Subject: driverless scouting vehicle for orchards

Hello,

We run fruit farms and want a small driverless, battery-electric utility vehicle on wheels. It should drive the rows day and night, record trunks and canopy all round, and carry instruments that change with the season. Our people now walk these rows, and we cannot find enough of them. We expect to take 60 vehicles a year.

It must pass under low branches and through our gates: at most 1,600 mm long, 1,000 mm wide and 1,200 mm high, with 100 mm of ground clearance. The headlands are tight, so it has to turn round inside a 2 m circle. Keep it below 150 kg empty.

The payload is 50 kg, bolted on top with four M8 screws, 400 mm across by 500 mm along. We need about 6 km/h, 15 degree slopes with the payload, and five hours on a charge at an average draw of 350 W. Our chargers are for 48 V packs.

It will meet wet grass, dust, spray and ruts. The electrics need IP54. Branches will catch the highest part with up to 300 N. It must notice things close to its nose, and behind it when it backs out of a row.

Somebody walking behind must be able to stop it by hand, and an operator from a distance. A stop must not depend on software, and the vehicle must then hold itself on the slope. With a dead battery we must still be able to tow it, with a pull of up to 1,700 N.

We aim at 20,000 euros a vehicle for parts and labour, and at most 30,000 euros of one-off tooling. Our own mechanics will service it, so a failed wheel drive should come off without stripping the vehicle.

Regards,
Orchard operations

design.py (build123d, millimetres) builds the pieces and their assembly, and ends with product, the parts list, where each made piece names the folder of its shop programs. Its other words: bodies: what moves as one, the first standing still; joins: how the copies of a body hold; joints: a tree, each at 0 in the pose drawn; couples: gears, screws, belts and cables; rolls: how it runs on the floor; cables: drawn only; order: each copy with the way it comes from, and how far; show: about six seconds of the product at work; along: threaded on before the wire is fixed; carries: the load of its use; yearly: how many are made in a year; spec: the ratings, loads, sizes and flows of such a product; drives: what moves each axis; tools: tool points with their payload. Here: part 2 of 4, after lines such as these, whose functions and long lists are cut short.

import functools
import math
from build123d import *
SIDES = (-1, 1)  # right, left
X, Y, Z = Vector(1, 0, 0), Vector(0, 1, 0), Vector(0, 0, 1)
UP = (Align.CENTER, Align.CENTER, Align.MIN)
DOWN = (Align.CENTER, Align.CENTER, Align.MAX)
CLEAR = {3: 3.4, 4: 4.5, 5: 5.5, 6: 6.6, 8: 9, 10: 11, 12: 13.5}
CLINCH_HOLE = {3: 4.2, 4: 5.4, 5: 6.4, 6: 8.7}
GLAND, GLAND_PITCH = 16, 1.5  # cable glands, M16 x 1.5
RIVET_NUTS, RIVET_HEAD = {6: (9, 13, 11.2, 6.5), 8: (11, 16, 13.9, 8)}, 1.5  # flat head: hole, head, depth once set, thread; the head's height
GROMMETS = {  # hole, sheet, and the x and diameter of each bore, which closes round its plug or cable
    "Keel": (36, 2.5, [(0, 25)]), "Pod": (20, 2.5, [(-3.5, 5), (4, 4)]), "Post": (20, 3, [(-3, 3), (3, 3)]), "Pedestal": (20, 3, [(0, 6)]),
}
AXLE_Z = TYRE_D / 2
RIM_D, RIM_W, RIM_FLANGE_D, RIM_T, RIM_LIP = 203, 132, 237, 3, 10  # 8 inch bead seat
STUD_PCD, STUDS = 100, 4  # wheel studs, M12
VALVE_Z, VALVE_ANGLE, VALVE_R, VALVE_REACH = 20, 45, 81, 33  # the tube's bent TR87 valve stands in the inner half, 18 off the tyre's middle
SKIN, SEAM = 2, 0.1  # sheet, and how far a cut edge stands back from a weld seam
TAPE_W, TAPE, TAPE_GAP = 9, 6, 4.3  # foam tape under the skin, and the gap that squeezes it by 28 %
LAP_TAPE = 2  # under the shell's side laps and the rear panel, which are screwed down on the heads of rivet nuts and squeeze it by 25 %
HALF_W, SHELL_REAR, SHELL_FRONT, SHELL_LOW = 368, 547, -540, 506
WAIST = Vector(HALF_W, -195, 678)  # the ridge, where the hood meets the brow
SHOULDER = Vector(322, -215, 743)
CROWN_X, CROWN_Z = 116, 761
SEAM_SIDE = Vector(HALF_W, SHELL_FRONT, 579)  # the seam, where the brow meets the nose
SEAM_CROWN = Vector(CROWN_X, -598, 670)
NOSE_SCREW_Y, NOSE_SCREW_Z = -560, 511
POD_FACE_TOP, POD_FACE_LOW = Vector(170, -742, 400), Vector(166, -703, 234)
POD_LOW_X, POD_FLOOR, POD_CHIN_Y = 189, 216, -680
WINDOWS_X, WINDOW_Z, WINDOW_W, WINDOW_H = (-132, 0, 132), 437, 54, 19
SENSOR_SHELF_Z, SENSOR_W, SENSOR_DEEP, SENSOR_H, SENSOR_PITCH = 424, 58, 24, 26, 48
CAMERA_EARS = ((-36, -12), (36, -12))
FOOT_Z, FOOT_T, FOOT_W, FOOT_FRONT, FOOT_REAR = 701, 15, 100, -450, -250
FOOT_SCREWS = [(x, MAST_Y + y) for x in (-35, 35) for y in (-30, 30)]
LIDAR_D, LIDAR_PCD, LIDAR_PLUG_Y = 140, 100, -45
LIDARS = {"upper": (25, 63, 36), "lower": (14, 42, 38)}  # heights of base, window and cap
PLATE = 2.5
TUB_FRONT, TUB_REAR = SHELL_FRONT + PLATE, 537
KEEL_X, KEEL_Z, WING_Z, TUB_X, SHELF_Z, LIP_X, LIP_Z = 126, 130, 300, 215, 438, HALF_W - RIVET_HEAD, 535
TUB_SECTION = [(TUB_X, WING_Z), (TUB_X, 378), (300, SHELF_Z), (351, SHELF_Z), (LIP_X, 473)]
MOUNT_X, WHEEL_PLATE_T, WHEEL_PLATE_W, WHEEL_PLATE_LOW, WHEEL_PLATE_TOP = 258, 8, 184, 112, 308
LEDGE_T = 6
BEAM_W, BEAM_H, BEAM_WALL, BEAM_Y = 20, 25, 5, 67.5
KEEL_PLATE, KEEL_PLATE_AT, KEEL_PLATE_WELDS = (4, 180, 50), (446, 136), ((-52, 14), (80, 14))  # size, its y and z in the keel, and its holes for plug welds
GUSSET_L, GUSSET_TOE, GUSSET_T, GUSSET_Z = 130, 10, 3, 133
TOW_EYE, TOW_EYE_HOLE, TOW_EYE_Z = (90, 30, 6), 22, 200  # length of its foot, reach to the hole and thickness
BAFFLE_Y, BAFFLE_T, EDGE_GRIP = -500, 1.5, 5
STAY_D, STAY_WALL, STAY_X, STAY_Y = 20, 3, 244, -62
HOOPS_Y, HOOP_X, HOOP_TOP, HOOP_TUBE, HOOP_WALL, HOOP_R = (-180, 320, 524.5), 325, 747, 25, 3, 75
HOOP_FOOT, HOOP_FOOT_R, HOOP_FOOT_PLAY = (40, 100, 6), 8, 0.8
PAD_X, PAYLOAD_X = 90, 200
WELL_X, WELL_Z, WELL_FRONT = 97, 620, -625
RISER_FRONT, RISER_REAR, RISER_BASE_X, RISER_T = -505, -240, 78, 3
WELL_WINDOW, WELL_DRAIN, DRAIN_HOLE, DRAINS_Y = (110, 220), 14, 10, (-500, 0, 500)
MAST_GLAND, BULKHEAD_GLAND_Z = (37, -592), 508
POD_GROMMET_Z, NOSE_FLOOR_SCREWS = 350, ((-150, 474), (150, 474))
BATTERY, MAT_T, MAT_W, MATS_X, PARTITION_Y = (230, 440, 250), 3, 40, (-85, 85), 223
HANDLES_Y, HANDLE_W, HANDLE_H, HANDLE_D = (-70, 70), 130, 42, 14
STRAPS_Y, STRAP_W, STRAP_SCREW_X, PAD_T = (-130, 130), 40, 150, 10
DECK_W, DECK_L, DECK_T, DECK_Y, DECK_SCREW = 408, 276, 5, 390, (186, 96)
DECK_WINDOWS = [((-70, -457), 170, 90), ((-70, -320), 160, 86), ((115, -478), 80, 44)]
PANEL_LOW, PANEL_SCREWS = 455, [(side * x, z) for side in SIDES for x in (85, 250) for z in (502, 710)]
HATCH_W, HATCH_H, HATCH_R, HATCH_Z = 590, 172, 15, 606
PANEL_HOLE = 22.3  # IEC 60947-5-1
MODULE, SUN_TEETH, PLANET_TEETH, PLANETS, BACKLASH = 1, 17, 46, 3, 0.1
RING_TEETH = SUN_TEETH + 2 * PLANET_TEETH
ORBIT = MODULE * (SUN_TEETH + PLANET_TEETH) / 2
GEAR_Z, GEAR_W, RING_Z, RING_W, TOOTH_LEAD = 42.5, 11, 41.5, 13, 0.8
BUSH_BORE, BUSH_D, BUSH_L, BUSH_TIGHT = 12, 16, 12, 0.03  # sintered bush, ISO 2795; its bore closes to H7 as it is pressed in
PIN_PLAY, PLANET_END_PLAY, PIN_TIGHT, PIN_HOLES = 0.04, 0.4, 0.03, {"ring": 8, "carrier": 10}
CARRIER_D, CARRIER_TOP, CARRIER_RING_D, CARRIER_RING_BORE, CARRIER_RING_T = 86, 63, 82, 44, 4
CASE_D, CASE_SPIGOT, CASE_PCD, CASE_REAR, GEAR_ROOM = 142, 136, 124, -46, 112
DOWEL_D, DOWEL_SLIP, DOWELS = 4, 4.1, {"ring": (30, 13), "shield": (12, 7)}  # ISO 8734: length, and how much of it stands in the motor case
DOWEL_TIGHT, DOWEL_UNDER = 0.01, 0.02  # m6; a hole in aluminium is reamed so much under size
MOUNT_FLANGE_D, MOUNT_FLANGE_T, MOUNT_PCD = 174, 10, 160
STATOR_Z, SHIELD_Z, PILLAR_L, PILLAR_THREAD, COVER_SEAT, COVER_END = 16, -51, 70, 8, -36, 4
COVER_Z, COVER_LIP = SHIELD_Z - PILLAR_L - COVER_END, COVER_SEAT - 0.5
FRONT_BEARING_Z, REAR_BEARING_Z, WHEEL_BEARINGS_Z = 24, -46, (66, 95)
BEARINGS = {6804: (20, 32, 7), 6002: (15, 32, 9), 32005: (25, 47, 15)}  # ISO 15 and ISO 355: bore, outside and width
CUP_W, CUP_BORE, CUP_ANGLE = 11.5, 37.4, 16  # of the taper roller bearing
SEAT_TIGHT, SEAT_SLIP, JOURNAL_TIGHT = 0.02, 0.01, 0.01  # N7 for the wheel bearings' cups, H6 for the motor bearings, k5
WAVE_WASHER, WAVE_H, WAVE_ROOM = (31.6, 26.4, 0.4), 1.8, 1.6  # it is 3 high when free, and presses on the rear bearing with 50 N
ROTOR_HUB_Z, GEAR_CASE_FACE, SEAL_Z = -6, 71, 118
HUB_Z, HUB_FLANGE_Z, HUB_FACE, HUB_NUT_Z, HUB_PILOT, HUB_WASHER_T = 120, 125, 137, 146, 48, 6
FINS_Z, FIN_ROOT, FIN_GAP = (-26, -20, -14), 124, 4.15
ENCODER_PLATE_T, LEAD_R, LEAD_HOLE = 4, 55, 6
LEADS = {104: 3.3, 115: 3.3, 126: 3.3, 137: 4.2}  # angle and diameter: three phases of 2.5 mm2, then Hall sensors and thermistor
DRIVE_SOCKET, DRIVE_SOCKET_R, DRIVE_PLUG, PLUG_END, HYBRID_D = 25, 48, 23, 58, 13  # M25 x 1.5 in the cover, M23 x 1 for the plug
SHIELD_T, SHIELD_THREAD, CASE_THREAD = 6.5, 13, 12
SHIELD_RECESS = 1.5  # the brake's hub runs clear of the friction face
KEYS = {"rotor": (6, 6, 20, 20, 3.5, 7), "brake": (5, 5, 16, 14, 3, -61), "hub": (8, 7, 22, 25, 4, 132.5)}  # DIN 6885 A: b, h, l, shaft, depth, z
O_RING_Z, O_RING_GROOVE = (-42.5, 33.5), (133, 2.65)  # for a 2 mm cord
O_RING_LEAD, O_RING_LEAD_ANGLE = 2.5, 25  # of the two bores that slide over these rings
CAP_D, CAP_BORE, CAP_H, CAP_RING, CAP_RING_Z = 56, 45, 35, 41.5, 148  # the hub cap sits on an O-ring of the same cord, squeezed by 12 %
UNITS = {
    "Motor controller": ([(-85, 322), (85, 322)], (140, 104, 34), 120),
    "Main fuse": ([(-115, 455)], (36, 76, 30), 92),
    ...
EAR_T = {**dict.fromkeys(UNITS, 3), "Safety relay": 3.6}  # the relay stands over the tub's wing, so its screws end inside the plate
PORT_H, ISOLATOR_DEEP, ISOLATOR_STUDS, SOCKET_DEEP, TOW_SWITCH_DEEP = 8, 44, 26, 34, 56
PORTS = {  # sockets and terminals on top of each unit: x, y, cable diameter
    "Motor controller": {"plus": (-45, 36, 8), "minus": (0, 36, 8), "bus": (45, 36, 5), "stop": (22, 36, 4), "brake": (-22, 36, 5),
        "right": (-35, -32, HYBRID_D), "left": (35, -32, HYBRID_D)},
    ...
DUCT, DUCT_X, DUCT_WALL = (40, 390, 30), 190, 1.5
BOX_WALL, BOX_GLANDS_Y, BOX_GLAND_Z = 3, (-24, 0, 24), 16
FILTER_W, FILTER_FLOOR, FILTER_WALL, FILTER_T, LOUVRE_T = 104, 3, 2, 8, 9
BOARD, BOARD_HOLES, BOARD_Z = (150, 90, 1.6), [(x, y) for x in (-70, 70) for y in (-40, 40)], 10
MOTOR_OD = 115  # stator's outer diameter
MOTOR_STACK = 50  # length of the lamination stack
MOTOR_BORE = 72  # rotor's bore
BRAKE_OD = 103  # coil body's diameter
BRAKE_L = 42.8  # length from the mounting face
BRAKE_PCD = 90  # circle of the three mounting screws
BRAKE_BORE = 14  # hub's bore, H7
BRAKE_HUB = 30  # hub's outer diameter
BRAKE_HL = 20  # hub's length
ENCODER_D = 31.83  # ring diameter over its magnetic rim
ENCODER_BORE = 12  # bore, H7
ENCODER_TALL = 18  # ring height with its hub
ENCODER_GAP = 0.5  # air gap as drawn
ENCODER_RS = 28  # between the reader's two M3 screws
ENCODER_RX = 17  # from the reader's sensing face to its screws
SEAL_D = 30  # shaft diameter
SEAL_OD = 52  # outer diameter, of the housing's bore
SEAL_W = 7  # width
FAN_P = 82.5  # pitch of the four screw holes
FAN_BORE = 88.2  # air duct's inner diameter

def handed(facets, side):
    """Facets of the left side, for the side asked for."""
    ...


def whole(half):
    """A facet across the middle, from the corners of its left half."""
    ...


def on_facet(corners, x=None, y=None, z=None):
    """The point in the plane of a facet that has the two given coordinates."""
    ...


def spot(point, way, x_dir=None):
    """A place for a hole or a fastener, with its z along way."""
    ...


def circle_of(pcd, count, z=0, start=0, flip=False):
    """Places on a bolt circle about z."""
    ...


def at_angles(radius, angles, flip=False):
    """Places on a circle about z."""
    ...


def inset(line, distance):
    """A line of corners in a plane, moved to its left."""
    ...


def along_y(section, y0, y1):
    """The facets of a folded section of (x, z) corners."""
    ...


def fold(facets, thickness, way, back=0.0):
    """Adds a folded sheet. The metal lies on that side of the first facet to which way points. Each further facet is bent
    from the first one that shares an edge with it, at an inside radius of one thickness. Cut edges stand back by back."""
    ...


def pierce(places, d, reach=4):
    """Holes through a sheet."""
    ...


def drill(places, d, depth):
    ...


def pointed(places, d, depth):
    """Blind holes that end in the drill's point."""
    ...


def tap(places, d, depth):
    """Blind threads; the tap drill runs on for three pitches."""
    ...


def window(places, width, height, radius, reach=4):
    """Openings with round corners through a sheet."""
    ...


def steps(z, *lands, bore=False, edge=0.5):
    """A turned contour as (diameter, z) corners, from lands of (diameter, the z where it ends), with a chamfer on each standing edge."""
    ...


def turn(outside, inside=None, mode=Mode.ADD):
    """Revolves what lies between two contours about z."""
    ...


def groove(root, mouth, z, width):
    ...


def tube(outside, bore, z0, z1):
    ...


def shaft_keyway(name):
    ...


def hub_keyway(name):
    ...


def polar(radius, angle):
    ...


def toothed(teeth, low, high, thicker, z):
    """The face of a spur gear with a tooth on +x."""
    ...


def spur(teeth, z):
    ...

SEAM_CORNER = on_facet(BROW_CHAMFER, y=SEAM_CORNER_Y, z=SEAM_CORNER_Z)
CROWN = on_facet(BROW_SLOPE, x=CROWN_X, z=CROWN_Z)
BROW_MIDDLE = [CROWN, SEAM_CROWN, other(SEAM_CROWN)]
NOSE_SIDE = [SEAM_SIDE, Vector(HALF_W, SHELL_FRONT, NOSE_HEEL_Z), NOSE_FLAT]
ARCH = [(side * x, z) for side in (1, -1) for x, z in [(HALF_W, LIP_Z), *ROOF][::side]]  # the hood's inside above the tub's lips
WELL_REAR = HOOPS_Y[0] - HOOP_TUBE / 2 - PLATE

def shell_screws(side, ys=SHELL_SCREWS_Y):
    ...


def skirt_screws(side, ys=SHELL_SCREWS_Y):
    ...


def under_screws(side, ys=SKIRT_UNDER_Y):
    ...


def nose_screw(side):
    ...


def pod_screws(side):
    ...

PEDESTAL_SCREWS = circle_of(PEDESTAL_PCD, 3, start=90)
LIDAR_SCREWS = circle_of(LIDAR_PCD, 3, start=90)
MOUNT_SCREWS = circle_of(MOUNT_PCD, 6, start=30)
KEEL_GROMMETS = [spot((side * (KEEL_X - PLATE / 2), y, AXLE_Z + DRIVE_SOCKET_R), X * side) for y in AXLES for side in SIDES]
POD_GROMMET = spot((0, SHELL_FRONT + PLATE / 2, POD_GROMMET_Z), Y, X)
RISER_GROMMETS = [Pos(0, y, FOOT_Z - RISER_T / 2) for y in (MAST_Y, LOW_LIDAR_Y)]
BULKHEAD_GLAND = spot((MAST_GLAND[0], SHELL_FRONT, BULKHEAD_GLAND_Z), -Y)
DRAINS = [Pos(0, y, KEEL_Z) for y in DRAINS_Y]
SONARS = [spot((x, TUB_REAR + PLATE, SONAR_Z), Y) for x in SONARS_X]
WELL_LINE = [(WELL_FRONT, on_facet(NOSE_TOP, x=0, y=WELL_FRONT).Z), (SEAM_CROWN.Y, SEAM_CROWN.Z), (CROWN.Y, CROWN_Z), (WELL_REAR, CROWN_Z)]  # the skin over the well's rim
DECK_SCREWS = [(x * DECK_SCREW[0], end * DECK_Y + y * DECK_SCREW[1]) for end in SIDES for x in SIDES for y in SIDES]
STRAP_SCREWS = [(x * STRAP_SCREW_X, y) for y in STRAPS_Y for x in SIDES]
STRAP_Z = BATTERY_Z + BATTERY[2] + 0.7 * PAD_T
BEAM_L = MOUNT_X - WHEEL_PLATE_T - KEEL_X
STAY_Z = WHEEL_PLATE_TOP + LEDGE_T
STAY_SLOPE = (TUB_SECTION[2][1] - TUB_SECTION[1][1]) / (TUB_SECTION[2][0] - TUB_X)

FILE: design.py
STAY_L = TUB_SECTION[1][1] + (STAY_X - TUB_X) * STAY_SLOPE - STAY_Z
HOOP_Z = SHELF_Z + PLATE
HOOP_H = HOOP_TOP - HOOP_TUBE / 2 - HOOP_Z
HOOP_FEET = [Pos(side * HOOP_X, y, HOOP_Z) for y in HOOPS_Y[:2] for side in SIDES]
PAYLOAD_NUTS = [Pos(side * PAYLOAD_X, 0, HOOP_TOP - HOOP_Z) for side in SIDES]
BROW_ARCH = [(p.X, p.Z) for p in (  # the left brow's inside over the baffle, from the tub's lip to the well's tape
    Vector(HALF_W, BAFFLE_Y, LIP_Z),
    *(a + (b - a) * ((BAFFLE_Y - a.Y) / (b.Y - a.Y)) for a, b in ((SEAM_SIDE, WAIST), (SEAM_CORNER, SHOULDER), (SEAM_CROWN, CROWN))),
    on_facet(BROW_MIDDLE, x=WELL_X + (PLATE + TAPE_W) / 2, y=BAFFLE_Y))]


def make_belly_pan():
    with BuildPart() as pan:
        fold(along_y([(-KEEL_X, WING_Z), (-KEEL_X, KEEL_Z), (KEEL_X, KEEL_Z), (KEEL_X, WING_Z)], TUB_FRONT, TUB_REAR), PLATE, X)
        pierce(KEEL_GROMMETS, GROMMETS["Keel"][0])
        pierce(DRAINS, DRAIN_HOLE)
    return pan.part


def make_tub_side(side):
    section = [(KEEL_X - PLATE, WING_Z), *TUB_SECTION, (LIP_X, LIP_Z)]
    with BuildPart() as wall:
        fold(handed(along_y(section, TUB_FRONT, TUB_REAR), side), PLATE, Z)
        pierce(shell_screws(side), RIVET_NUTS[6][0], 6)
        pierce([*skirt_screws(side), *under_screws(side)], CLINCH_HOLE[6])
        pierce([Pos(x, y, WING_Z) for x, y in DECK_SCREWS + STRAP_SCREWS if x * side > 0], CLINCH_HOLE[6])
    return wall.part


def make_front_bulkhead():
    root = [on_facet(NOSE_SIDE, y=TUB_FRONT, z=z) for z in (NOSE_SCREW_Z - 16, NOSE_SCREW_Z + 16)]
    flange = [[*root, *(on_facet(NOSE_SIDE, y=NOSE_SCREW_Y - 14, z=p.Z) for p in reversed(root))]]
    relief = [(LIP_X - 1, TUB_SECTION[-1][1] - PLATE), (LIP_X - 1, root[0].Z - 3), (HALF_W - 7, root[0].Z - 3), (HALF_W - 7, root[0].Z)]
    low = [(KEEL_X, KEEL_Z), (KEEL_X, POD_FLOOR), (POD_LOW_X - 18, POD_FLOOR), (POD_LOW_X, POD_FACE_LOW.Z), (POD_LOW_X + 10, WING_Z),
        *TUB_SECTION[:-1], *relief]
    high = [(HALF_W - 7, root[1].Z), (HALF_W - 7, root[1].Z + 3), (LIP_X - 1, root[1].Z + 3), (LIP_X - 1, LIP_Z)]
    upright = lambda corners: [(x, TUB_FRONT, z) for x, z in corners]
    with BuildPart() as bulkhead:  # the seam to the tub's sides fills the bend reliefs
        fold([whole([*upright(low), *root, *upright(high)]), *flange, *handed(flange, -1)], PLATE, -Y)
        pierce([BULKHEAD_GLAND], GLAND + 0.3)
        pierce([POD_GROMMET], GROMMETS["Pod"][0])
        pierce([*pod_screws(-1), *pod_screws(1), *(spot((x, TUB_FRONT, z), Y) for x, z in NOSE_FLOOR_SCREWS)], CLEAR[6])
        pierce([nose_screw(side) for side in SIDES], CLINCH_HOLE[5])
    return bulkhead.part


def make_baffle():
    edge, well = inset(BROW_ARCH, TAPE_GAP)[:-1], WELL_X + PLATE
    upright = [(x, BAFFLE_Y + BAFFLE_T / 2, z) for x, z in [*edge, (well, edge[-1][1]), (well, WELL_Z)]]
    with BuildPart() as baffle:  # it carries the front bulkhead up to the skin, behind the nose's open seam
        fold([whole(upright), whole([upright[0], (LIP_X, SHELL_FRONT, LIP_Z)])], BAFFLE_T, -Y)
    return baffle.part


def make_baffle_seal(side):
    band = lambda a, b: [(side * x, z) for x, z in [*inset(BROW_ARCH, a), *reversed(inset(BROW_ARCH, b))]][::side]
    with BuildPart() as seal:
        with BuildSketch(Plane.XZ.offset(-BAFFLE_Y)):
            Polygon(*band(TAPE_GAP - TAPE, TAPE_GAP + EDGE_GRIP), align=None)
        extrude(amount=TAPE_W / 2, both=True, dir=(CROWN - SEAM_CROWN).normalized())
        add(make_baffle(), mode=Mode.SUBTRACT)
        split(bisect_by=Plane.XY.offset(LIP_Z))
    return seal.part


def make_rear_bulkhead():
    outline = [(KEEL_X, KEEL_Z), (KEEL_X, WING_Z), *TUB_SECTION, (LIP_X, LIP_Z), *inset(ARCH, TAPE_GAP)[: len(ARCH) // 2]]
    with BuildPart() as bulkhead:  # it frames the hatch, and backs the rear panel when a stop button is struck
        fold([whole([(x, TUB_REAR, z) for x, z in outline])], PLATE, Y)
        window([spot((0, TUB_REAR, HATCH_Z), Y, X)], HATCH_W, HATCH_H, HATCH_R)
        pierce([spot((x, TUB_REAR, z), Y) for x, z in PANEL_SCREWS], RIVET_NUTS[6][0])
        pierce(SONARS, PANEL_HOLE)
    return bulkhead.part


def make_tow_eye():
    foot, reach, thickness = TOW_EYE
    with BuildPart() as eye:  # it stands in line with the keel's wall
        with BuildSketch():
            with BuildLine():
                Polyline((-TOW_EYE_HOLE, reach), (-foot / 2, 0), (foot / 2, 0), (TOW_EYE_HOLE, reach))
                CenterArc((0, reach), TOW_EYE_HOLE, 0, 180)
            make_face()
            with Locations((0, reach)):
                Circle(TOW_EYE_HOLE / 2, mode=Mode.SUBTRACT)
        extrude(amount=thickness)
    return eye.part


def make_partition():
    half, height = KEEL_X - PLATE - 0.2, WING_Z - KEEL_Z - PLATE
    with BuildPart() as partition:
        with BuildSketch() as outline:
            Rectangle(2 * half, height, align=(Align.CENTER, Align.MIN))
            chamfer(outline.vertices().group_by(Axis.Y)[0], 6)
            with Locations((0, height / 2)):
                RectangleRounded(150, 90, 20, mode=Mode.SUBTRACT)
        extrude(amount=PLATE)
    return partition.part


def make_wheel_plate():
    with BuildPart() as plate:
        with BuildSketch() as outline:
            with Locations((WHEEL_PLATE_LOW - AXLE_Z, 0)):
                Rectangle(WHEEL_PLATE_TOP - WHEEL_PLATE_LOW, WHEEL_PLATE_W, align=(Align.MIN, Align.CENTER))
            chamfer(outline.vertices().group_by(Axis.X)[0], 22)
            Circle(CASE_D / 2 + 0.2, mode=Mode.SUBTRACT)
        extrude(amount=-WHEEL_PLATE_T)
        drill(MOUNT_SCREWS, CLINCH_HOLE[6], WHEEL_PLATE_T)
    return plate.part


def make_ledge():
    with BuildPart() as ledge:
        Box(MOUNT_X - TUB_X, WHEEL_PLATE_W, LEDGE_T, align=UP)
        pierce([Pos(STAY_X - (MOUNT_X + TUB_X) / 2, side * STAY_Y) for side in SIDES], 6, LEDGE_T)  # vent for the stay
    return ledge.part


def make_beam():
    with BuildPart() as beam:
        with BuildSketch(Plane.YZ):
            Rectangle(BEAM_W, BEAM_H)
            Rectangle(BEAM_W - 2 * BEAM_WALL, BEAM_H - 2 * BEAM_WALL, mode=Mode.SUBTRACT)
        extrude(amount=BEAM_L / 2, both=True)
    return beam.part


def make_keel_plate():
    with BuildPart() as plate:  # it backs the keel's wall behind the roots of two beams
        Box(*KEEL_PLATE, align=UP)
        pierce([spot((0, y, z), X) for y, z in KEEL_PLATE_WELDS], 10)
    return plate.part


def make_gusset():
    with BuildPart() as gusset:  # it leads the wheel's push and pull from the inner beam into the pan's floor
        with BuildSketch():
            Polygon((0, 0), (BEAM_L, 0), (BEAM_L, GUSSET_TOE), (GUSSET_TOE, GUSSET_L), (0, GUSSET_L), align=None)
        extrude(amount=GUSSET_T / 2, both=True)
    return gusset.part


def make_stay():
    with BuildPart() as stay:
        tube(STAY_D, STAY_D - 2 * STAY_WALL, 0, STAY_L + STAY_D)
        split(bisect_by=Plane((0, 0, STAY_L), z_dir=(-STAY_SLOPE, 0, 1)), keep=Keep.BOTTOM)
    return stay.part


def make_hoop():
    with BuildPart() as hoop:
        with BuildLine() as path:
            FilletPolyline((-HOOP_X, 0, 0), (-HOOP_X, 0, HOOP_H), (HOOP_X, 0, HOOP_H), (HOOP_X, 0, 0), radius=HOOP_R)
        with BuildSketch():
            with Locations((-HOOP_X, 0)):
                Rectangle(HOOP_TUBE, HOOP_TUBE)
                Rectangle(HOOP_TUBE - 2 * HOOP_WALL, HOOP_TUBE - 2 * HOOP_WALL, mode=Mode.SUBTRACT)
        sweep(path=path.line)
        pierce(PAYLOAD_NUTS, RIVET_NUTS[8][0])
    return hoop.part


def make_hoop_foot():
    width, length, thickness = HOOP_FOOT
    with BuildPart() as foot:  # the leg of a payload hoop stands in it; it leads the leg's moment into both folds of the shelf
        with BuildSketch():
            RectangleRounded(width, length, HOOP_FOOT_R)
            RectangleRounded(HOOP_TUBE + HOOP_FOOT_PLAY, HOOP_TUBE + HOOP_FOOT_PLAY, 1, mode=Mode.SUBTRACT)
        extrude(amount=thickness)
    return foot.part


def make_mast_well():
    back_off = 0.25
    floor, rim = WELL_Z + PLATE, [Vector(WELL_X, y, z) for y, z in inset(WELL_LINE, back_off - TAPE_GAP)]
    rim[-1] += Y * back_off
    front, back = (Vector(WELL_X, end.Y, floor) for end in (rim[0], rim[-1]))
    wall = [[front, *rim, back]]
    with BuildPart() as well:  # it takes the rain that falls into the roof recess; its drain and its open front corners lie in the nose
        fold([whole([front, back]), whole([front, rim[0] - Z * 1.8]), *wall, *handed(wall, -1)], PLATE, -Z, back_off)
        window([Pos(0, (RISER_FRONT + RISER_REAR) / 2, floor)], *WELL_WINDOW, 15)  # under the riser
        pierce([Pos(*MAST_GLAND, floor)], GLAND + 0.3)
        pierce([Pos(-MAST_GLAND[0], MAST_GLAND[1], floor)], WELL_DRAIN)
    return well.part


def make_well_end():
    with BuildPart() as end:  # it is welded watertight along the well's floor and both its walls
        with BuildSketch(Plane.XZ.offset(-WELL_REAR)):
            with Locations((0, WELL_Z - PLATE)):
                Rectangle(2 * (WELL_X + 2 * PLATE), CROWN_Z - TAPE_GAP - WELL_Z + PLATE, align=(Align.CENTER, Align.MIN))
        extrude(amount=PLATE, dir=Y)
    return end.part


def make_mast_riser():
    top, base = ([(x, y, z) for y in (RISER_FRONT, RISER_REAR)] for x, z in ((FOOT_W / 2, FOOT_Z - RISER_T), (RISER_BASE_X, WELL_Z + PLATE)))
    slope = [[*top, *reversed(base)]]
    with BuildPart() as riser:  # a closed box, welded at its corners and all round its foot
        fold([whole(top), *slope, *handed(slope, -1), *(whole(end) for end in zip(top, base))], RISER_T, Z, SEAM)
        pierce([Pos(x, y, FOOT_Z) for x, y in FOOT_SCREWS], CLINCH_HOLE[6])
        pierce(RISER_GROMMETS, GROMMETS["Post"][0])
    return riser.part


def make_well_tape(line):
    """Foam tape under the skin, along both sides of the well's rim and across the end where the line ends."""
    with BuildPart() as tape:
        way = math.copysign(1, line[-1][0] - line[0][0])
        tip, before = (complex(*corner) for corner in line[:-3:-1])
        bar = tip + (before - tip) / abs(before - tip) * TAPE_W
        middle = WELL_X + PLATE / 2
        for run, x, width in ((line, middle, TAPE_W), (line, -middle, TAPE_W), ([(bar.real, bar.imag), line[-1]], 0, 2 * middle)):
            with BuildSketch(Plane.YZ.offset(x)):
                Polygon(*run, *reversed(inset(run, -way * TAPE)), align=None)
            extrude(amount=width / 2, both=True)
    return tape.part


def make_hatch_tape():
    with BuildPart() as tape:
        with BuildSketch(Plane.XZ.offset(-TUB_REAR - 0.3)):
            Polygon(*ARCH, *reversed(inset(ARCH, TAPE)), align=None)
        extrude(amount=TAPE_W, dir=Y)
    return tape.part


def make_lap_tape():
    with BuildPart() as tape:
        Box(TAPE_W, TUB_REAR + PLATE - TUB_FRONT, LAP_TAPE, align=UP)
    return tape.part


def make_panel_tape():
    with BuildPart() as tape:
        with BuildSketch():
            for beyond, mode in ((1 + TAPE_W, Mode.ADD), (1, Mode.SUBTRACT)):
                RectangleRounded(HATCH_W + 2 * beyond, HATCH_H + 2 * beyond, HATCH_R + beyond, mode=mode)
        extrude(amount=LAP_TAPE)
    return tape.part


def make_battery_strap():
    x, foot, toe = BATTERY[0] / 2 + 3, WING_Z + PLATE, STRAP_SCREW_X + 16
    with BuildPart() as strap:
        fold(along_y([(-toe, foot), (-x, foot), (-x, STRAP_Z), (x, STRAP_Z), (x, foot), (toe, foot)], -STRAP_W / 2, STRAP_W / 2), SKIN, Z)
        pierce([Pos(side * STRAP_SCREW_X, 0, foot) for side in SIDES], CLEAR[6])
    return strap.part


def make_battery_mat():
    with BuildPart() as mat:
        with BuildSketch():
            RectangleRounded(MAT_W, BATTERY[1] - 10, 8)
        extrude(amount=MAT_T)
    return mat.part


def make_strap_pad():
    with BuildPart() as pad:  # squeezed by 30 %
        with BuildSketch():
            RectangleRounded(BATTERY[0] - 20, STRAP_W - 4, 4)
        extrude(amount=-PAD_T)
    return pad.part


def unit_screws(end, names=UNITS):
    """Where these units are screwed down on the front (-1) or rear (1) deck."""
    return [(x, y + way * pitch / 2) for places, _, pitch in map(UNITS.get, names) for x, y in places for way in SIDES if y * end > 0]


def make_deck(end):
    with BuildPart() as deck:
        with BuildSketch():
            RectangleRounded(DECK_W, DECK_L, 8)
        extrude(amount=-DECK_T)
        drill([Pos(x, y - end * DECK_Y) for x, y in DECK_SCREWS if y * end > 0], CLEAR[6], DECK_T)
        drill([Pos(x, y - end * DECK_Y) for x, y in unit_screws(end)], 4, DECK_T)
        for (x, y), width, length in DECK_WINDOWS * (end < 0):
            window([Pos(x, y + DECK_Y)], width, length, 10, DECK_T)
    return deck.part


# ---------------------------------------------------------------- wheel drive: frameless motor, 7.4 to 1 planetary stage, brake, encoder

RING_TOP, GEAR_TOP = RING_Z + RING_W, GEAR_Z + GEAR_W
GEAR_CASE_LIP = RING_Z - 10.5
O_RING_MOUTH = CASE_SPIGOT + 2 * O_RING_LEAD * math.tan(math.radians(O_RING_LEAD_ANGLE))
BRAKE_BACK = SHIELD_Z - BRAKE_L
ENCODER_Z = BRAKE_BACK - ENCODER_PLATE_T
FRONT_BEARING_TOP = FRONT_BEARING_Z + BEARINGS[6804][2]
REAR_BEARING_TOP = REAR_BEARING_Z + BEARINGS[6002][2]
SPACER_Z, WHEEL_BEARINGS_TOP = (z + BEARINGS[32005][2] for z in WHEEL_BEARINGS_Z)
CUP_BACKS = [Pos(0, 0, SPACER_Z) * Rot(180, 0, 0), Pos(0, 0, WHEEL_BEARINGS_Z[1])]  # back to back: the loads act 38 apart
BUSH_Z = GEAR_Z - (BUSH_L - GEAR_W) / 2
CARRIER_Z, CARRIER_RING_TOP = BUSH_Z + BUSH_L + PLANET_END_PLAY / 2, BUSH_Z - PLANET_END_PLAY / 2
CARRIER_RING_Z = CARRIER_RING_TOP - CARRIER_RING_T
CASE_SCREWS = circle_of(CASE_PCD, 6)
SHIELD_SCREWS = circle_of(CASE_PCD, 3, start=90, flip=True)
PILLARS = at_angles(CASE_PCD / 2, (40, 155, 280), flip=True)  # uneven, so that the cover fits one way only
RING_DOWEL, SHIELD_DOWEL = at_angles(CASE_PCD / 2, [30]), at_angles(CASE_PCD / 2, [0], flip=True)
LEAD_HOLES = at_angles(LEAD_R, LEADS, flip=True)
BRAKE_SCREWS = circle_of(BRAKE_PCD, 3, start=30, flip=True)
READER_SCREWS = [Pos(-ENCODER_D / 2 - ENCODER_GAP - ENCODER_RX, side * ENCODER_RS / 2) * Rot(180, 0, 0) for side in SIDES]
SOCKET_AT = Pos(DRIVE_SOCKET_R, 0, COVER_Z) * Rot(180, 0, 0)
PINS = circle_of(2 * ORBIT, PLANETS)
IN_MESH = [pin * Rot(0, 0, (180 - 360 * k / PLANETS * RING_TEETH) / PLANET_TEETH) for k, pin in enumerate(PINS)]
RING_PHASE = 180 / RING_TEETH
PIN_LEAD = 0.3

MOTOR_CASE = (
    steps(CASE_REAR, (CASE_SPIGOT - 0.08, COVER_SEAT), (CASE_D - 2, -WHEEL_PLATE_T), (CASE_D - 0.1, 0), (MOUNT_FLANGE_D, MOUNT_FLANGE_T),
        (CASE_D, GEAR_CASE_LIP - 0.5), (CASE_SPIGOT - 0.05, RING_Z)),
    steps(CASE_REAR, (MOTOR_OD + 0.05, STATOR_Z), (MOTOR_OD - 3.5, FRONT_BEARING_Z), (BEARINGS[6804][1] + SEAT_SLIP, FRONT_BEARING_TOP),
        (29, FRONT_BEARING_TOP + 2), (GEAR_ROOM, RING_Z), bore=True),
)
CASE_GROOVES = [(O_RING_GROOVE[0], CASE_SPIGOT, z, O_RING_GROOVE[1]) for z in O_RING_Z] + [(FIN_ROOT, CASE_D, z, FIN_GAP) for z in FINS_Z]
CASE_HOLES = {  # places, diameter and depth
    "ring dowel": ([Pos(0, 0, RING_Z) * p for p in RING_DOWEL], DOWEL_SLIP, DOWELS["ring"][1] + 2),
    "shield dowel": ([Pos(0, 0, CASE_REAR) * p for p in SHIELD_DOWEL], DOWEL_D - DOWEL_UNDER, DOWELS["shield"][1]),
    "pillar studs": ([Pos(0, 0, CASE_REAR) * p for p in PILLARS], CLEAR[4], 5),
}
GEAR_CASE = (  # the seal's seat is open to the outside
    steps(GEAR_CASE_LIP, (CASE_D, GEAR_CASE_FACE), (64, SEAL_Z + 0.5)),
    [(O_RING_MOUTH, GEAR_CASE_LIP), (CASE_SPIGOT, GEAR_CASE_LIP + O_RING_LEAD),
        *steps(GEAR_CASE_LIP, (CASE_SPIGOT, RING_TOP), (GEAR_ROOM, CARRIER_TOP + 2), (BEARINGS[32005][1] - SEAT_TIGHT, SEAL_Z - SEAL_W),
            (SEAL_OD, SEAL_Z + 0.5), bore=True)[2:]],
)
GEAR_CASE_DOWEL = ([Pos(0, 0, RING_TOP) * p * Rot(180, 0, 0) for p in RING_DOWEL], DOWEL_SLIP, 6)
BORE_CLIP, BORE_CLIP_T, BORE_CLIP_SLOT = 49.5, 1.75, 1.85  # DIN 472, 47 x 1.75: one behind each cup
BORE_CLIP_GROOVES = [(BEARINGS[32005][1] - 1, BORE_CLIP, z, BORE_CLIP_SLOT) for z in (SPACER_Z, WHEEL_BEARINGS_Z[1] - BORE_CLIP_SLOT)]
SHIELD = (
    steps(SHIELD_Z, (CASE_SPIGOT - 1, CASE_REAR), (MOTOR_OD - 0.02, SHIELD_Z + SHIELD_T), (42, REAR_BEARING_TOP)),
    steps(SHIELD_Z, (BRAKE_HUB + 2, SHIELD_Z + SHIELD_RECESS), (25, REAR_BEARING_Z - WAVE_ROOM),
        (BEARINGS[6002][1] + SEAT_SLIP, REAR_BEARING_TOP), bore=True),
)
COVER = (
    steps(COVER_Z, (CASE_D - 2, COVER_LIP)),
    [(0, COVER_Z), (0, COVER_Z + COVER_END), (CASE_SPIGOT, COVER_Z + COVER_END), (CASE_SPIGOT, COVER_LIP - O_RING_LEAD), (O_RING_MOUTH, COVER_LIP)],
)
ROTOR_LOW, ROTOR_TOP = STATOR_Z - MOTOR_STACK - 2, STATOR_Z + 2
ROTOR_HUB_TOP, ROTOR_SEAT = ROTOR_TOP + 2.5, KEYS["rotor"][3]
ROTOR_HUB = (
    steps(ROTOR_LOW, (MOTOR_BORE - 0.03, ROTOR_TOP), (MOTOR_BORE + 4, ROTOR_HUB_TOP), edge=0.3),
    steps(ROTOR_LOW, (MOTOR_BORE - 10, ROTOR_HUB_Z), (ROTOR_SEAT, ROTOR_HUB_TOP), bore=True, edge=0.3),
)
SUN_TIP, PLANET_TIP = MODULE * (SUN_TEETH + 2), MODULE * (PLANET_TEETH + 2)  # the front bearing goes on over the sun's teeth
SUN_SEATS = [(ENCODER_BORE - 0.01, ENCODER_Z), (BRAKE_BORE - 0.02, SHIELD_Z), (BEARINGS[6002][0] + JOURNAL_TIGHT, REAR_BEARING_TOP),
    (ROTOR_SEAT - 0.04, ROTOR_HUB_TOP), (BEARINGS[6804][0] + JOURNAL_TIGHT, FRONT_BEARING_TOP)]
SUN_NECK = (14, BEARINGS[6804][0] + 1, FRONT_BEARING_TOP, GEAR_Z - FRONT_BEARING_TOP)  # under the roots, where the hob runs out
SUN_SHAFT = [*steps(ENCODER_Z - ENCODER_TALL, *SUN_SEATS[:3], (18, ROTOR_HUB_Z - 5), SUN_SEATS[3], (23, FRONT_BEARING_Z), SUN_SEATS[4], (SUN_TIP, GEAR_TOP),
    edge=0.3)[:-2], (SUN_TIP, GEAR_TOP - TOOTH_LEAD), (SUN_TIP - 2 * TOOTH_LEAD, GEAR_TOP)]
SHAFT_CLIP_GROOVES = [(13.4, BRAKE_BORE + 1, SHIELD_Z - BRAKE_HL - 1.1, 1.1), (19, 21, ROTOR_HUB_Z - 1.3, 1.3)]  # DIN 471, 14 x 1 and 20 x 1.2
SPINDLE_THREAD = (16, 1.5, HUB_NUT_Z + 2.5, HUB_NUT_Z + 28)  # diameter, pitch, from, to
SLIP_BORE = BEARINGS[32005][0]
SPINDLE = steps(CARRIER_Z, (CARRIER_D, CARRIER_TOP), (32, WHEEL_BEARINGS_Z[0]), (SLIP_BORE + JOURNAL_TIGHT, WHEEL_BEARINGS_TOP - 1))[:-2] + [
    (SLIP_BORE + JOURNAL_TIGHT, WHEEL_BEARINGS_TOP - 1), (SLIP_BORE - 0.04, WHEEL_BEARINGS_TOP),
    *steps(WHEEL_BEARINGS_TOP, (SLIP_BORE - 0.04, HUB_NUT_Z - 0.5), (SPINDLE_THREAD[0], SPINDLE_THREAD[3]))[2:-2],
    (SPINDLE_THREAD[0], SPINDLE_THREAD[3] - 1.2), (SPINDLE_THREAD[0] - 2.4, SPINDLE_THREAD[3])]
THREAD_RELIEF = (13.7, SLIP_BORE, HUB_NUT_Z - 0.5, 3)
HUB = (  # its boss throws the mud off the seal
    steps(HUB_Z, (SEAL_OD + 6, HUB_FLANGE_Z), (STUD_PCD + 28, HUB_FACE), (HUB_PILOT, HUB_FACE + 2 * RIM_T), (CAP_BORE - 0.1, HUB_NUT_Z + 8)),
    steps(HUB_Z, (SLIP_BORE, HUB_NUT_Z), (37, HUB_NUT_Z + 8), bore=True),
)
CAP_GROOVE = (CAP_RING, CAP_BORE, CAP_RING_Z, O_RING_GROOVE[1])
HUB_WASHER = (steps(0, (34, HUB_WASHER_T)), steps(0, (SPINDLE_THREAD[0] + 0.5, HUB_WASHER_T), bore=True))
SLEEVE = (steps(WHEEL_BEARINGS_TOP, (SEAL_D, HUB_Z), edge=0.4), steps(WHEEL_BEARINGS_TOP, (SLIP_BORE, HUB_Z), bore=True, edge=0.3))
SPACER = (steps(SPACER_Z, (31, WHEEL_BEARINGS_Z[1]), edge=0.3), steps(SPACER_Z, (25.2, WHEEL_BEARINGS_Z[1]), bore=True, edge=0.3))
PLANET = (steps(0, (PLANET_TIP, GEAR_W), edge=TOOTH_LEAD), steps(0, (BUSH_D, GEAR_W), bore=True))
PIN_SEATS = [(PIN_HOLES["ring"] + PIN_TIGHT, CARRIER_RING_TOP), (BUSH_BORE - PIN_PLAY, CARRIER_Z), (PIN_HOLES["carrier"] + PIN_TIGHT, CARRIER_TOP)]

PLANET_PIN = steps(CARRIER_RING_Z, *PIN_SEATS, edge=PIN_LEAD)
RING_TIP, RING_ROOT = MODULE * (RING_TEETH / 2 - 0.8), MODULE * (RING_TEETH / 2 + 1.25)  # short tips clear the planets' root fillets
RING_BLANK = (steps(RING_Z, (CASE_SPIGOT - 0.05, RING_TOP)), steps(RING_Z, (2 * RING_TIP, RING_TOP), bore=True, edge=TOOTH_LEAD))


def make_motor_case():
    with BuildPart() as case:
        turn(*MOTOR_CASE)
        for seat in CASE_GROOVES:
            groove(*seat)
        pierce(MOUNT_SCREWS, CLEAR[6], MOUNT_FLANGE_T)
        tap([Pos(0, 0, RING_Z) * p for p in CASE_SCREWS], 5, CASE_THREAD)
        tap([Pos(0, 0, CASE_REAR) * p for p in SHIELD_SCREWS], 4, SHIELD_THREAD)
        for hole in CASE_HOLES.values():
            pointed(*hole)
    return case.part


def make_gear_case():
    with BuildPart() as case:
        turn(*GEAR_CASE)
        for seat in BORE_CLIP_GROOVES:
            groove(*seat)
        drill([Pos(0, 0, GEAR_CASE_FACE) * p for p in CASE_SCREWS], CLEAR[5], GEAR_CASE_FACE - RING_TOP)
        pointed(*GEAR_CASE_DOWEL)
    return case.part


def make_end_shield():
    with BuildPart() as shield:  # steel: the brake's disc rubs on its back
        turn(*SHIELD)
        for places, d in ((SHIELD_SCREWS, CLEAR[4]), (PILLARS, 4), (BRAKE_SCREWS, 5), (SHIELD_DOWEL, DOWEL_SLIP), (LEAD_HOLES, LEAD_HOLE)):
            drill([Pos(0, 0, SHIELD_Z) * p for p in places], d, SHIELD_T)
    return shield.part


def make_drive_cover():
    with BuildPart() as cover:
        turn(*COVER)
        drill([Pos(0, 0, COVER_Z) * p for p in PILLARS], CLEAR[4], COVER_END)
        drill([SOCKET_AT], DRIVE_SOCKET, COVER_END)
    return cover.part


def make_encoder_plate():
    with BuildPart() as plate:
        with BuildSketch():
            Circle(BRAKE_OD / 2)
            Circle(ENCODER_D / 2 + 2, mode=Mode.SUBTRACT)
        extrude(amount=ENCODER_PLATE_T)
        drill(BRAKE_SCREWS, CLEAR[5], ENCODER_PLATE_T)
        drill(READER_SCREWS, 3, ENCODER_PLATE_T)
    return plate.part


def tooth_lead(tip, z, way):
    """Chamfers the ends of a gear's teeth at z; way points into the gear."""
    turn([(tip + 2, z), (tip + 2, z + way * (TOOTH_LEAD + 1))], [(tip - 2 * TOOTH_LEAD, z)], Mode.SUBTRACT)


def pin_holes(places, d, depth):
    with Locations(*places):
        CounterSinkHole(d / 2, d / 2 + PIN_LEAD, depth, 90)


def make_sun_shaft():
    with BuildPart() as shaft:
        extrude(spur(SUN_TEETH, GEAR_Z), GEAR_W, dir=Z)
        tooth_lead(SUN_TIP, GEAR_TOP, -1)
        turn([*SUN_SHAFT[:-2], (SUN_TIP, GEAR_Z)])
        for seat in (SUN_NECK, *SHAFT_CLIP_GROOVES):
            groove(*seat)
        shaft_keyway("rotor")
        shaft_keyway("brake")
    return shaft.part


def make_rotor_hub():
    with BuildPart() as hub:
        turn(*ROTOR_HUB)
        hub_keyway("rotor")
    return hub.part


def make_planet():
    with BuildPart() as planet:
        extrude(spur(PLANET_TEETH, 0), GEAR_W, dir=Z)
        tooth_lead(PLANET_TIP, 0, 1)
        tooth_lead(PLANET_TIP, GEAR_W, -1)
        turn(PLANET[1], mode=Mode.SUBTRACT)
    return planet.part


def make_planet_pin():
    with BuildPart() as pin:  # carrier and carrier ring are pressed up to its shoulders
        turn(PLANET_PIN)
    return pin.part


def make_ring_gear():
    with BuildPart() as ring:
        turn(*RING_BLANK)
        extrude(Rot(0, 0, RING_PHASE) * toothed(RING_TEETH, RING_TIP, RING_ROOT, BACKLASH, RING_Z), RING_W, dir=Z, mode=Mode.SUBTRACT)
        drill([Pos(0, 0, RING_TOP) * p for p in CASE_SCREWS], CLEAR[5], RING_W)
        drill([Pos(0, 0, RING_TOP) * p for p in RING_DOWEL], DOWEL_D, RING_W)
    return ring.part


def make_spindle():
    with BuildPart() as spindle:  # its inner end is the planet carrier
        turn(SPINDLE)
        groove(*THREAD_RELIEF)
        shaft_keyway("hub")
        pin_holes(circle_of(2 * ORBIT, PLANETS, CARRIER_Z, flip=True), PIN_HOLES["carrier"], CARRIER_TOP - CARRIER_Z)
    return spindle.part


def make_carrier_ring():
    with BuildPart() as ring:
        with BuildSketch():
            Circle(CARRIER_RING_D / 2)
            Circle(CARRIER_RING_BORE / 2, mode=Mode.SUBTRACT)
        extrude(amount=CARRIER_RING_T)
        pin_holes(circle_of(2 * ORBIT, PLANETS, CARRIER_RING_T), PIN_HOLES["ring"], CARRIER_RING_T)
    return ring.part


def make_hub():
    with BuildPart() as hub:
        turn(*HUB)
        groove(*CAP_GROOVE)
        hub_keyway("hub")
        drill(circle_of(STUD_PCD, STUDS, HUB_FACE), 12, HUB_FACE - HUB_FLANGE_Z)
    return hub.part


def make_hub_washer():
    with BuildPart() as washer:
        turn(*HUB_WASHER)
    return washer.part


def make_seal_sleeve():
    with BuildPart() as sleeve:
        turn(*SLEEVE)
    return sleeve.part


def make_spacer():
    with BuildPart() as spacer:  # faced to suit its pair of bearings, for 0.02 to 0.05 of end play with the hub nut tight
        turn(*SPACER)
    return spacer.part


def make_vehicle_board():
    with BuildPart() as board:
        with BuildSketch():
            Rectangle(*BOARD[:2])
            with Locations(*BOARD_HOLES):
                Circle(1.6, mode=Mode.SUBTRACT)
        extrude(amount=BOARD[2])
    return board.part


# ---------------------------------------------------------------- bought parts


def hexagon(across, z, height, mode=Mode.ADD):
    with BuildSketch(Plane.XY.offset(z)) as flats:
        RegularPolygon(across / 2, 6, major_radius=False)
    extrude(flats.sketch, height, mode=mode)


def shank(d, length):
    tip = min(0.12 * d, 0.6)
    return [(d - 2 * tip, -length), (d, tip - length), (d, 0)]


def make_cap_screw(d, length):  # ISO 4762
    head, key = {3: (5.5, 2.5), 4: (7, 3), 5: (8.5, 4), 6: (10, 5), 8: (13, 6)}[d]
    with BuildPart() as screw:
        turn([*shank(d, length), (head, 0), (head, 0.9 * d), (0.9 * head, d)])
        hexagon(key, 0.45 * d, d, Mode.SUBTRACT)
    return screw.part


def make_button_screw(d, length):  # ISO 7380
    head, key = {3: (5.7, 2), 4: (7.6, 2.5), 5: (9.5, 3), 6: (10.5, 4)}[d]
    height = 0.55 * d
    with BuildPart() as screw:
        with BuildSketch(Plane.XZ):
            with BuildLine():
                Polyline((0.62 * key, height), (0, height), (0, -length), *[(w / 2, z) for w, z in shank(d, length)], (head / 2, 0), (head / 2, 0.15 * height))
                RadiusArc((head / 2, 0.15 * height), (0.62 * key, height), -0.55 * head)
            make_face()
        revolve(axis=Axis.Z)
        hexagon(key, 0.35 * height, height, Mode.SUBTRACT)
    return screw.part


def make_set_screw():  # ISO 4026, M3 x 5
    with BuildPart() as screw:
        turn(shank(3, 5))
        hexagon(1.5, -2, 2, Mode.SUBTRACT)
    return screw.part


def hexagon_head(across, height):
    hexagon(across, 0, height)
    corner = across / math.cos(math.pi / 6) + 0.2
    bevel = min((corner - across) * 0.4, height / 4)
    turn([(across + 0.1, 0), (corner, bevel), (corner, height - bevel), (across + 0.1, height)], mode=Mode.INTERSECT)


def make_nut(d, across, height, collar=0):
    with BuildPart() as nut:
        hexagon_head(across, height)
        if collar:
            turn([(0.94 * across, height), (0.8 * across, height + collar)])
        pierce([Pos()], d, height + collar)
    return nut.part


def make_flange_nut(d):  # DIN 6923
    across, height, flange, edge = {8: (13, 8, 17.9, 1.2), 12: (18, 12, 26, 1.8)}[d]
    with BuildPart() as nut:
        hexagon_head(across, height)
        turn([(flange, 0), (flange, edge), (across - 0.5, edge + 0.22 * (flange - across))])
        pierce([Pos()], d, height)
    return nut.part


def make_wheel_stud():  # ISO 4017, M12 x 35
    with BuildPart() as stud:
        hexagon_head(18, 7.5)
        turn(shank(12, 35))
    return stud.part


def make_ring(outside, bore, height):
    with BuildPart() as ring:
        tube(outside, bore, 0, height)
    return ring.part


def make_clinch_nut(d):
    body, height = {3: (6.3, 1.5), 5: (8.7, 2), 6: (11, 4)}[d]
    with BuildPart() as nut:
        turn([(CLINCH_HOLE[d], -0.9), (CLINCH_HOLE[d], 0), (body, 0), (body, height)], [(d, -0.9), (d, height)])
    return nut.part


def make_rivet_nut(d, sheet):
    hole, head, deep, threaded = RIVET_NUTS[d]
    collar, neck = 1.35 * hole, 0.8 * hole
    with BuildPart() as nut:  # as set
        turn([(hole - 0.1, -deep), (hole - 0.1, -sheet - 1.6), (collar, -sheet - 1.6), (collar, -sheet), (hole, -sheet), (hole, 0), (head, 0), (head, RIVET_HEAD)],
            [(d, -deep), (d, threaded - deep), (neck, threaded - deep), (neck, RIVET_HEAD)])
    return nut.part


def make_pillar():
    with BuildPart() as pillar:
        hexagon(7, 0, PILLAR_L)
        turn(shank(4, PILLAR_THREAD))
        tap([Pos(0, 0, PILLAR_L)], 4, PILLAR_THREAD + 2)
    return pillar.part


def make_taper_bearing(ring):
    bore, outside, width = BEARINGS[32005]
    race = lambda z: CUP_BORE + 2 * z * math.tan(math.radians(CUP_ANGLE))
    with BuildPart() as half:  # z = 0 on the cup's back
        if ring == "outer":
            turn(steps(0, (outside, CUP_W), edge=0.3), [(race(0), 0), (race(CUP_W), CUP_W)])
        else:  # with its rollers and cage as one cone
            turn([(31, 0), (31, 1), (race(1) - 0.1, 1), (race(12) - 0.1, 12), (41, 13), (37, 13), (37, width)], steps(0, (bore, width), bore=True))
    return half.part


def make_wave_washer():
    outside, bore, thickness = WAVE_WASHER
    wave = (WAVE_H - thickness) / 2
    rims = [Edge.make_spline([polar(d / 2, angle) + Z * wave * (1 + math.cos(math.radians(3 * angle))) for angle in range(0, 360, 10)], periodic=True)
        for d in (bore, outside)]
    with BuildPart() as washer:
        extrude(Face.make_surface_from_curves(*rims), thickness, dir=Z)
    return washer.part


def make_bearing(number, ring):
    bore, outside, width = BEARINGS[number]
    race = bore + 0.32 * (outside - bore)
    with BuildPart() as half:
        if ring == "inner":
            turn([(race, 0), (race, width)], steps(0, (bore, width), bore=True, edge=0.3))
        else:  # with the balls and seals
            seal = outside - 0.25 * (outside - bore)
            turn(steps(0, (outside, width), edge=0.3), [(seal, 0), (seal, 0.3), (race + 0.1, 0.3), (race + 0.1, width - 0.3), (seal, width - 0.3),
                (seal, width)])
    return half.part


def make_circlip(seat, thickness, width, lug, gap):
    """DIN 471 on a shaft, or with a negative width and lug DIN 472 in a bore; seat is the groove's diameter."""
    r = seat / 2
    with BuildPart() as clip:
        with BuildSketch():
            Circle(max(r, r + lug))
            Circle(min(r, r + lug), mode=Mode.SUBTRACT)
            Rectangle(gap + 2 * abs(lug), seat, align=(Align.CENTER, Align.MAX), mode=Mode.INTERSECT)
            with BuildSketch():
                with Locations((0, 0.2 * abs(width) * math.copysign(1, width))):
                    band = Circle(r + 0.8 * width, mode=Mode.PRIVATE)
                add(band - Circle(r, mode=Mode.PRIVATE) if width > 0 else Circle(r, mode=Mode.PRIVATE) - band)
            Rectangle(gap, seat, align=(Align.CENTER, Align.MAX), mode=Mode.SUBTRACT)
            across = (gap + abs(lug)) / 2
            with Locations(*[(side * across, -math.sqrt((r + lug / 2) ** 2 - across**2)) for side in SIDES]):
                Circle(0.2 * abs(lug), mode=Mode.SUBTRACT)
        extrude(amount=thickness)
    return clip.part


def make_key(name):
    width, height, length = KEYS[name][:3]
    with BuildPart() as key:
        with BuildSketch():
            SlotOverall(length, width)
        extrude(amount=height)
    return key.part


def make_dowel(d, length):
    with BuildPart() as pin:
        turn(steps(0, (d + DOWEL_TIGHT, length), edge=0.1 * d))
    return pin.part


def make_o_ring(bore):
    with BuildPart() as ring:
        Torus(bore / 2 + 1, 1)
    return ring.part


def make_gland():
    with BuildPart() as gland:
        hexagon(19, 0, 3.5)
        turn([(GLAND, -8), (GLAND, 0), (15.2, 0), (15.2, 5.5), (21.2, 5.5), (21.2, 19), (20.1, 20.1), (15.2, 25)])
        pierce([Pos()], 10, 25)
    return gland.part


def make_grommet(hole, panel, bores=()):
    with BuildPart() as grommet:
        half, lip = panel / 2, 1.15 * hole
        turn([(lip - 2, -half - 2), (lip, -half), (hole, -half), (hole, half), (lip, half), (lip - 2, half + 2)])
        for x, d in bores:
            pierce([Pos(x, 0)], d)
    return grommet.part


def make_drain_valve():
    with BuildPart() as valve:  # z = 0 under the floor; its skirt lifts to let water out, and lies shut against dust and spray
        turn([(8, -2.5), (DRAIN_HOLE + 8, -0.6), (DRAIN_HOLE + 8, 0), (DRAIN_HOLE, 0), (DRAIN_HOLE, PLATE), (DRAIN_HOLE + 2, PLATE), (DRAIN_HOLE - 1, PLATE + 1.5)])
        with PolarLocations(DRAIN_HOLE / 2, 3):
            Box(4, 3, PLATE + 2, align=UP, mode=Mode.SUBTRACT)
    return valve.part


def make_drive_socket():
    with BuildPart() as socket:  # z = 0 on the cover; the insert is crimped to the leads, drawn out through the shell and clipped in last
        hexagon(27, 0, 4)
        turn([(DRIVE_SOCKET, -5), (DRIVE_SOCKET, 4), (DRIVE_PLUG, 4), (DRIVE_PLUG, 20)])
        drill([Pos(0, 0, 6)], 20, 11)
        drill([Pos(0, 0, 20)], 19, 8)
        with Locations((9.5, 0, 12)):
            Box(2, 2, 8, align=UP)  # key
    return socket.part


def make_drive_plug():
    with BuildPart() as plug:
        turn([(26, 5), (26, 24), (24, 24), (24, PLUG_END - 12), (20, PLUG_END - 10), (18, PLUG_END)])
        drill([Pos(0, 0, 20)], DRIVE_PLUG, 15)
    return plug.part


def make_lead_bush():
    with BuildPart() as bush:
        turn([(LEAD_HOLE + 2, -1), (LEAD_HOLE + 2, 0), (LEAD_HOLE - 0.1, 0), (LEAD_HOLE - 0.1, 5)], [(4.5, -1), (4.5, 5)])
    return bush.part


def make_roof_pad():
    with BuildPart() as pad:
        turn([(16.8, HOOP_TOP - CROWN_Z), (20, 0)])
    return pad.part


def make_valve():
    foot = RIM_D / 2 - 0.2
    with BuildPart() as valve:  # x runs away from the axle, z outward through both discs, where an air chuck has room
        with BuildLine() as path:
            FilletPolyline((foot, 0, 0), (VALVE_R, 0, 0), (VALVE_R, 0, VALVE_REACH), radius=6)
        with BuildSketch(Plane.YZ.offset(foot)):
            Circle(3.8)
        sweep(path=path.line)
        with Locations((VALVE_R, 0, VALVE_REACH)):
            Cylinder(4.7, 10, align=DOWN)  # cap
    return valve.part


def lidar_screws(which):
    return LIDAR_SCREWS if which == "upper" else PEDESTAL_SCREWS


def make_lidar_base(which):
    height = LIDARS[which][0]
    with BuildPart() as base:
        turn([(LIDAR_D - 3, 0), (LIDAR_D, 1.5), (LIDAR_D, height), (20, height), (20, height + 24)])
        drill([p * Rot(180, 0, 0) for p in lidar_screws(which)], 5, 11.5)
        with Locations((0, LIDAR_PLUG_Y if which == "upper" else 0)):
            Cylinder(8, 5, align=DOWN)  # where its lead leaves
    return base.part


def make_lidar_window(which):
    low, height, _ = LIDARS[which]
    with BuildPart() as window_ring:
        tube(LIDAR_D - 3, LIDAR_D - 8, low, low + height)
    return window_ring.part


def make_lidar_cap(which):
    low, top = sum(LIDARS[which][:2]), sum(LIDARS[which])
    with BuildPart() as cap:
        with Locations((0, 0, low)):
            Cylinder(LIDAR_D / 2, top - low, align=UP)
        fillet(cap.edges().sort_by(Axis.Z)[-1], 6)
        drill([Pos(0, 0, top - 6)], LIDAR_D - 8, top - 6 - low)
    return cap.part


def make_lidar_rotor(which):
    low, height, _ = LIDARS[which]
    with BuildPart() as rotor:
        with Locations((0, 0, low + 0.5)):
            Cylinder(LIDAR_D / 2 - 10, 6, align=UP)
            Box(70, 84, height + 10, align=UP)
            Cylinder(10.05, 24, align=UP, mode=Mode.SUBTRACT)
        with Locations(*[spot((x, -42, low + 4 + height / 2), -Y) for x in (-17, 17)]):
            Cylinder(14, 8, align=UP)  # emitter and receiver lenses
    return rotor.part


def make_aerial():
    with BuildPart() as aerial:
        Box(26, 30, 28, align=DOWN)
        fillet(aerial.edges().filter_by(Axis.Z), 4)
        chamfer(aerial.faces().sort_by(Axis.Z)[0].edges(), 2)
        Cylinder(4, 14, align=UP)
    return aerial.part


def make_antenna():
    with BuildPart() as antenna:
        turn([(12, -12), (12, 0), (36, 0), (36, 6), (30, 9), (26, 9), (25, 16), (16, 18), (14, 22)])
    return antenna.part


def make_camera():
    with BuildPart() as camera:  # z = 0 on the back of its bracket
        Box(88, 48, 4, align=DOWN)
        Box(44, 44, 40, align=DOWN)
        turn([(30, 0), (30, 10), (27, 12), (22, 12), (20, 10.5)])
        pierce([Pos(*p) for p in CAMERA_EARS], CLEAR[4])
    return camera.part


def make_camera_lens():
    with BuildPart() as lens:
        turn([(19, 10.5), (19, 11), (12, 12.5), (4, 13)])
    return lens.part


def make_range_sensor():
    with BuildPart() as sensor:
        Box(SENSOR_W, SENSOR_DEEP, SENSOR_H, align=UP)
        with Locations(*[spot((x, -SENSOR_DEEP / 2, WINDOW_Z - SENSOR_SHELF_Z), -Y) for x in (-10, 10)]):
            Hole(6, 2)
        pierce([Pos(side * SENSOR_PITCH / 2, 0) for side in SIDES], CLEAR[3], SENSOR_H)
    return sensor.part


def sockets(name, z):
    for x, y, d in PORTS[name].values():
        with Locations((x, y, z)):
            Cylinder(d / 2 + 3, PORT_H, align=UP)


def housing(name):
    """A unit's case with its two mounting ears."""
    _, (width, length, height), pitch = UNITS[name]
    with BuildSketch() as ears:
        RectangleRounded(min(width - 10, 60), pitch + 12, 4)
        with Locations((0, -pitch / 2), (0, pitch / 2)):
            Circle(CLEAR[4] / 2, mode=Mode.SUBTRACT)
    extrude(ears.sketch, EAR_T[name])
    with BuildSketch() as case:
        RectangleRounded(width, length, 0.4 * width if name == "Contactor" else 4)
    extrude(case.sketch, height)


def make_unit(name, fins=0):
    width, _, height = UNITS[name][1]
    with BuildPart() as unit:
        housing(name)
        with Locations(*[(0, 6 * (k - (fins - 1) / 2), height) for k in range(fins)]):
            if fins:
                Box(width - 12, 2, 6, align=UP)
        sockets(name, height)
    return unit.part


def make_battery():
    with BuildPart() as battery:
        Box(*BATTERY, align=UP)
        fillet(battery.edges().filter_by(Axis.Z), 8)
        with BuildSketch(*[Plane.XZ.offset(-y) for y in HANDLES_Y]):  # handles
            with Locations((0, BATTERY[2])):
                RectangleRounded(HANDLE_W, 2 * HANDLE_H, 20)
                RectangleRounded(HANDLE_W - 16, 2 * HANDLE_H - 16, 12, mode=Mode.SUBTRACT)
        extrude(amount=HANDLE_D / 2, both=True)
        sockets("Battery", BATTERY[2])
    return battery.part


def make_board_box():
    width, length, height = UNITS["Board box"][1]
    entries = [spot((side * width / 2, y, BOX_GLAND_Z), X * side) for side in SIDES for y in BOX_GLANDS_Y]
    with BuildPart() as box:
        housing("Board box")
        with Locations((0, 0, BOX_WALL)):
            Box(width - 2 * BOX_WALL, length - 2 * BOX_WALL, height, align=UP, mode=Mode.SUBTRACT)
        with Locations(*BOARD_HOLES):
            Cylinder(3.5, BOARD_Z, align=UP)
        drill([Pos(x, y, BOARD_Z) for x, y in BOARD_HOLES], 3, 8)
        with Locations(*entries):
            Cylinder(7.5, 16, align=UP)  # glands
        pierce(entries, 6.5, 16.5)
    return box.part


def make_box_lid():
    width, length, height = UNITS["Board box"][1]
    with BuildPart() as lid:
        with BuildSketch(Plane.XY.offset(height)):
            RectangleRounded(width, length, 4)
        extrude(amount=BOX_WALL)
    return lid.part


def make_duct():
    width, length, height = DUCT
    with BuildPart() as duct:
        Box(*DUCT, align=UP)
        with Locations((0, 0, DUCT_WALL)):
            Box(width - 2 * DUCT_WALL, length, height - 2 * DUCT_WALL, align=UP, mode=Mode.SUBTRACT)
            Box(width - 14, length, height, align=UP, mode=Mode.SUBTRACT)
        with Locations((0, 0, 8)), GridLocations(0, 30, 1, 12):
            Box(width, 6, height, align=UP, mode=Mode.SUBTRACT)
    return duct.part


def make_isolator():
    with BuildPart() as isolator:  # z = 0 on the outside of the panel
        turn([(52, -ISOLATOR_DEEP), (52, -SKIN), (22, -SKIN), (22, 12), (18, 12), (18, 16)])
        with Locations((0, 0, 16)):
            Box(6, 19, 20, align=UP)
        with Locations(*[(side * ISOLATOR_STUDS / 2, 0, -ISOLATOR_DEEP) for side in SIDES]):
            Cylinder(7.5, PORT_H, align=DOWN)
    return isolator.part


def make_tow_switch():
    with BuildPart() as switch:  # z = 0 on the outside of the panel
        with Locations((0, 0, -SKIN)):
            Box(36, 36, TOW_SWITCH_DEEP - SKIN, align=DOWN)
        turn([(22, -SKIN), (22, 12), (18, 12), (18, 14)])
        with Locations((0, 0, 14)):
            Box(2, 10, 8, mode=Mode.SUBTRACT)  # keyway
    return switch.part


def make_flush_head(deep):
    with BuildPart() as head:  # reset button or ultrasonic sensor
        turn([(20, -deep), (20, -16), (22, -16), (22, 0), (28, 0), (28, 2), (25, 4)])
        drill([Pos(0, 0, 4)], 18, 1)
    return head.part


def make_filter_frame():
    with BuildPart() as frame:
        with BuildSketch():
            RectangleRounded(FILTER_W, FILTER_W, 6)
        extrude(amount=FILTER_FLOOR + FILTER_T)
        with BuildSketch(Plane.XY.offset(FILTER_FLOOR)):
            RectangleRounded(FILTER_W - 2 * FILTER_WALL, FILTER_W - 2 * FILTER_WALL, 4)
        extrude(amount=FILTER_T, mode=Mode.SUBTRACT)
        with BuildSketch():  # finger guard
            with GridLocations(0, 8, 1, 11):
                Rectangle(FAN_BORE, 6)
            Circle(FAN_BORE / 2, mode=Mode.INTERSECT)
        extrude(amount=FILTER_FLOOR, mode=Mode.SUBTRACT)
        with GridLocations(FAN_P, FAN_P, 2, 2):
            Hole(CLEAR[4] / 2)
    return frame.part
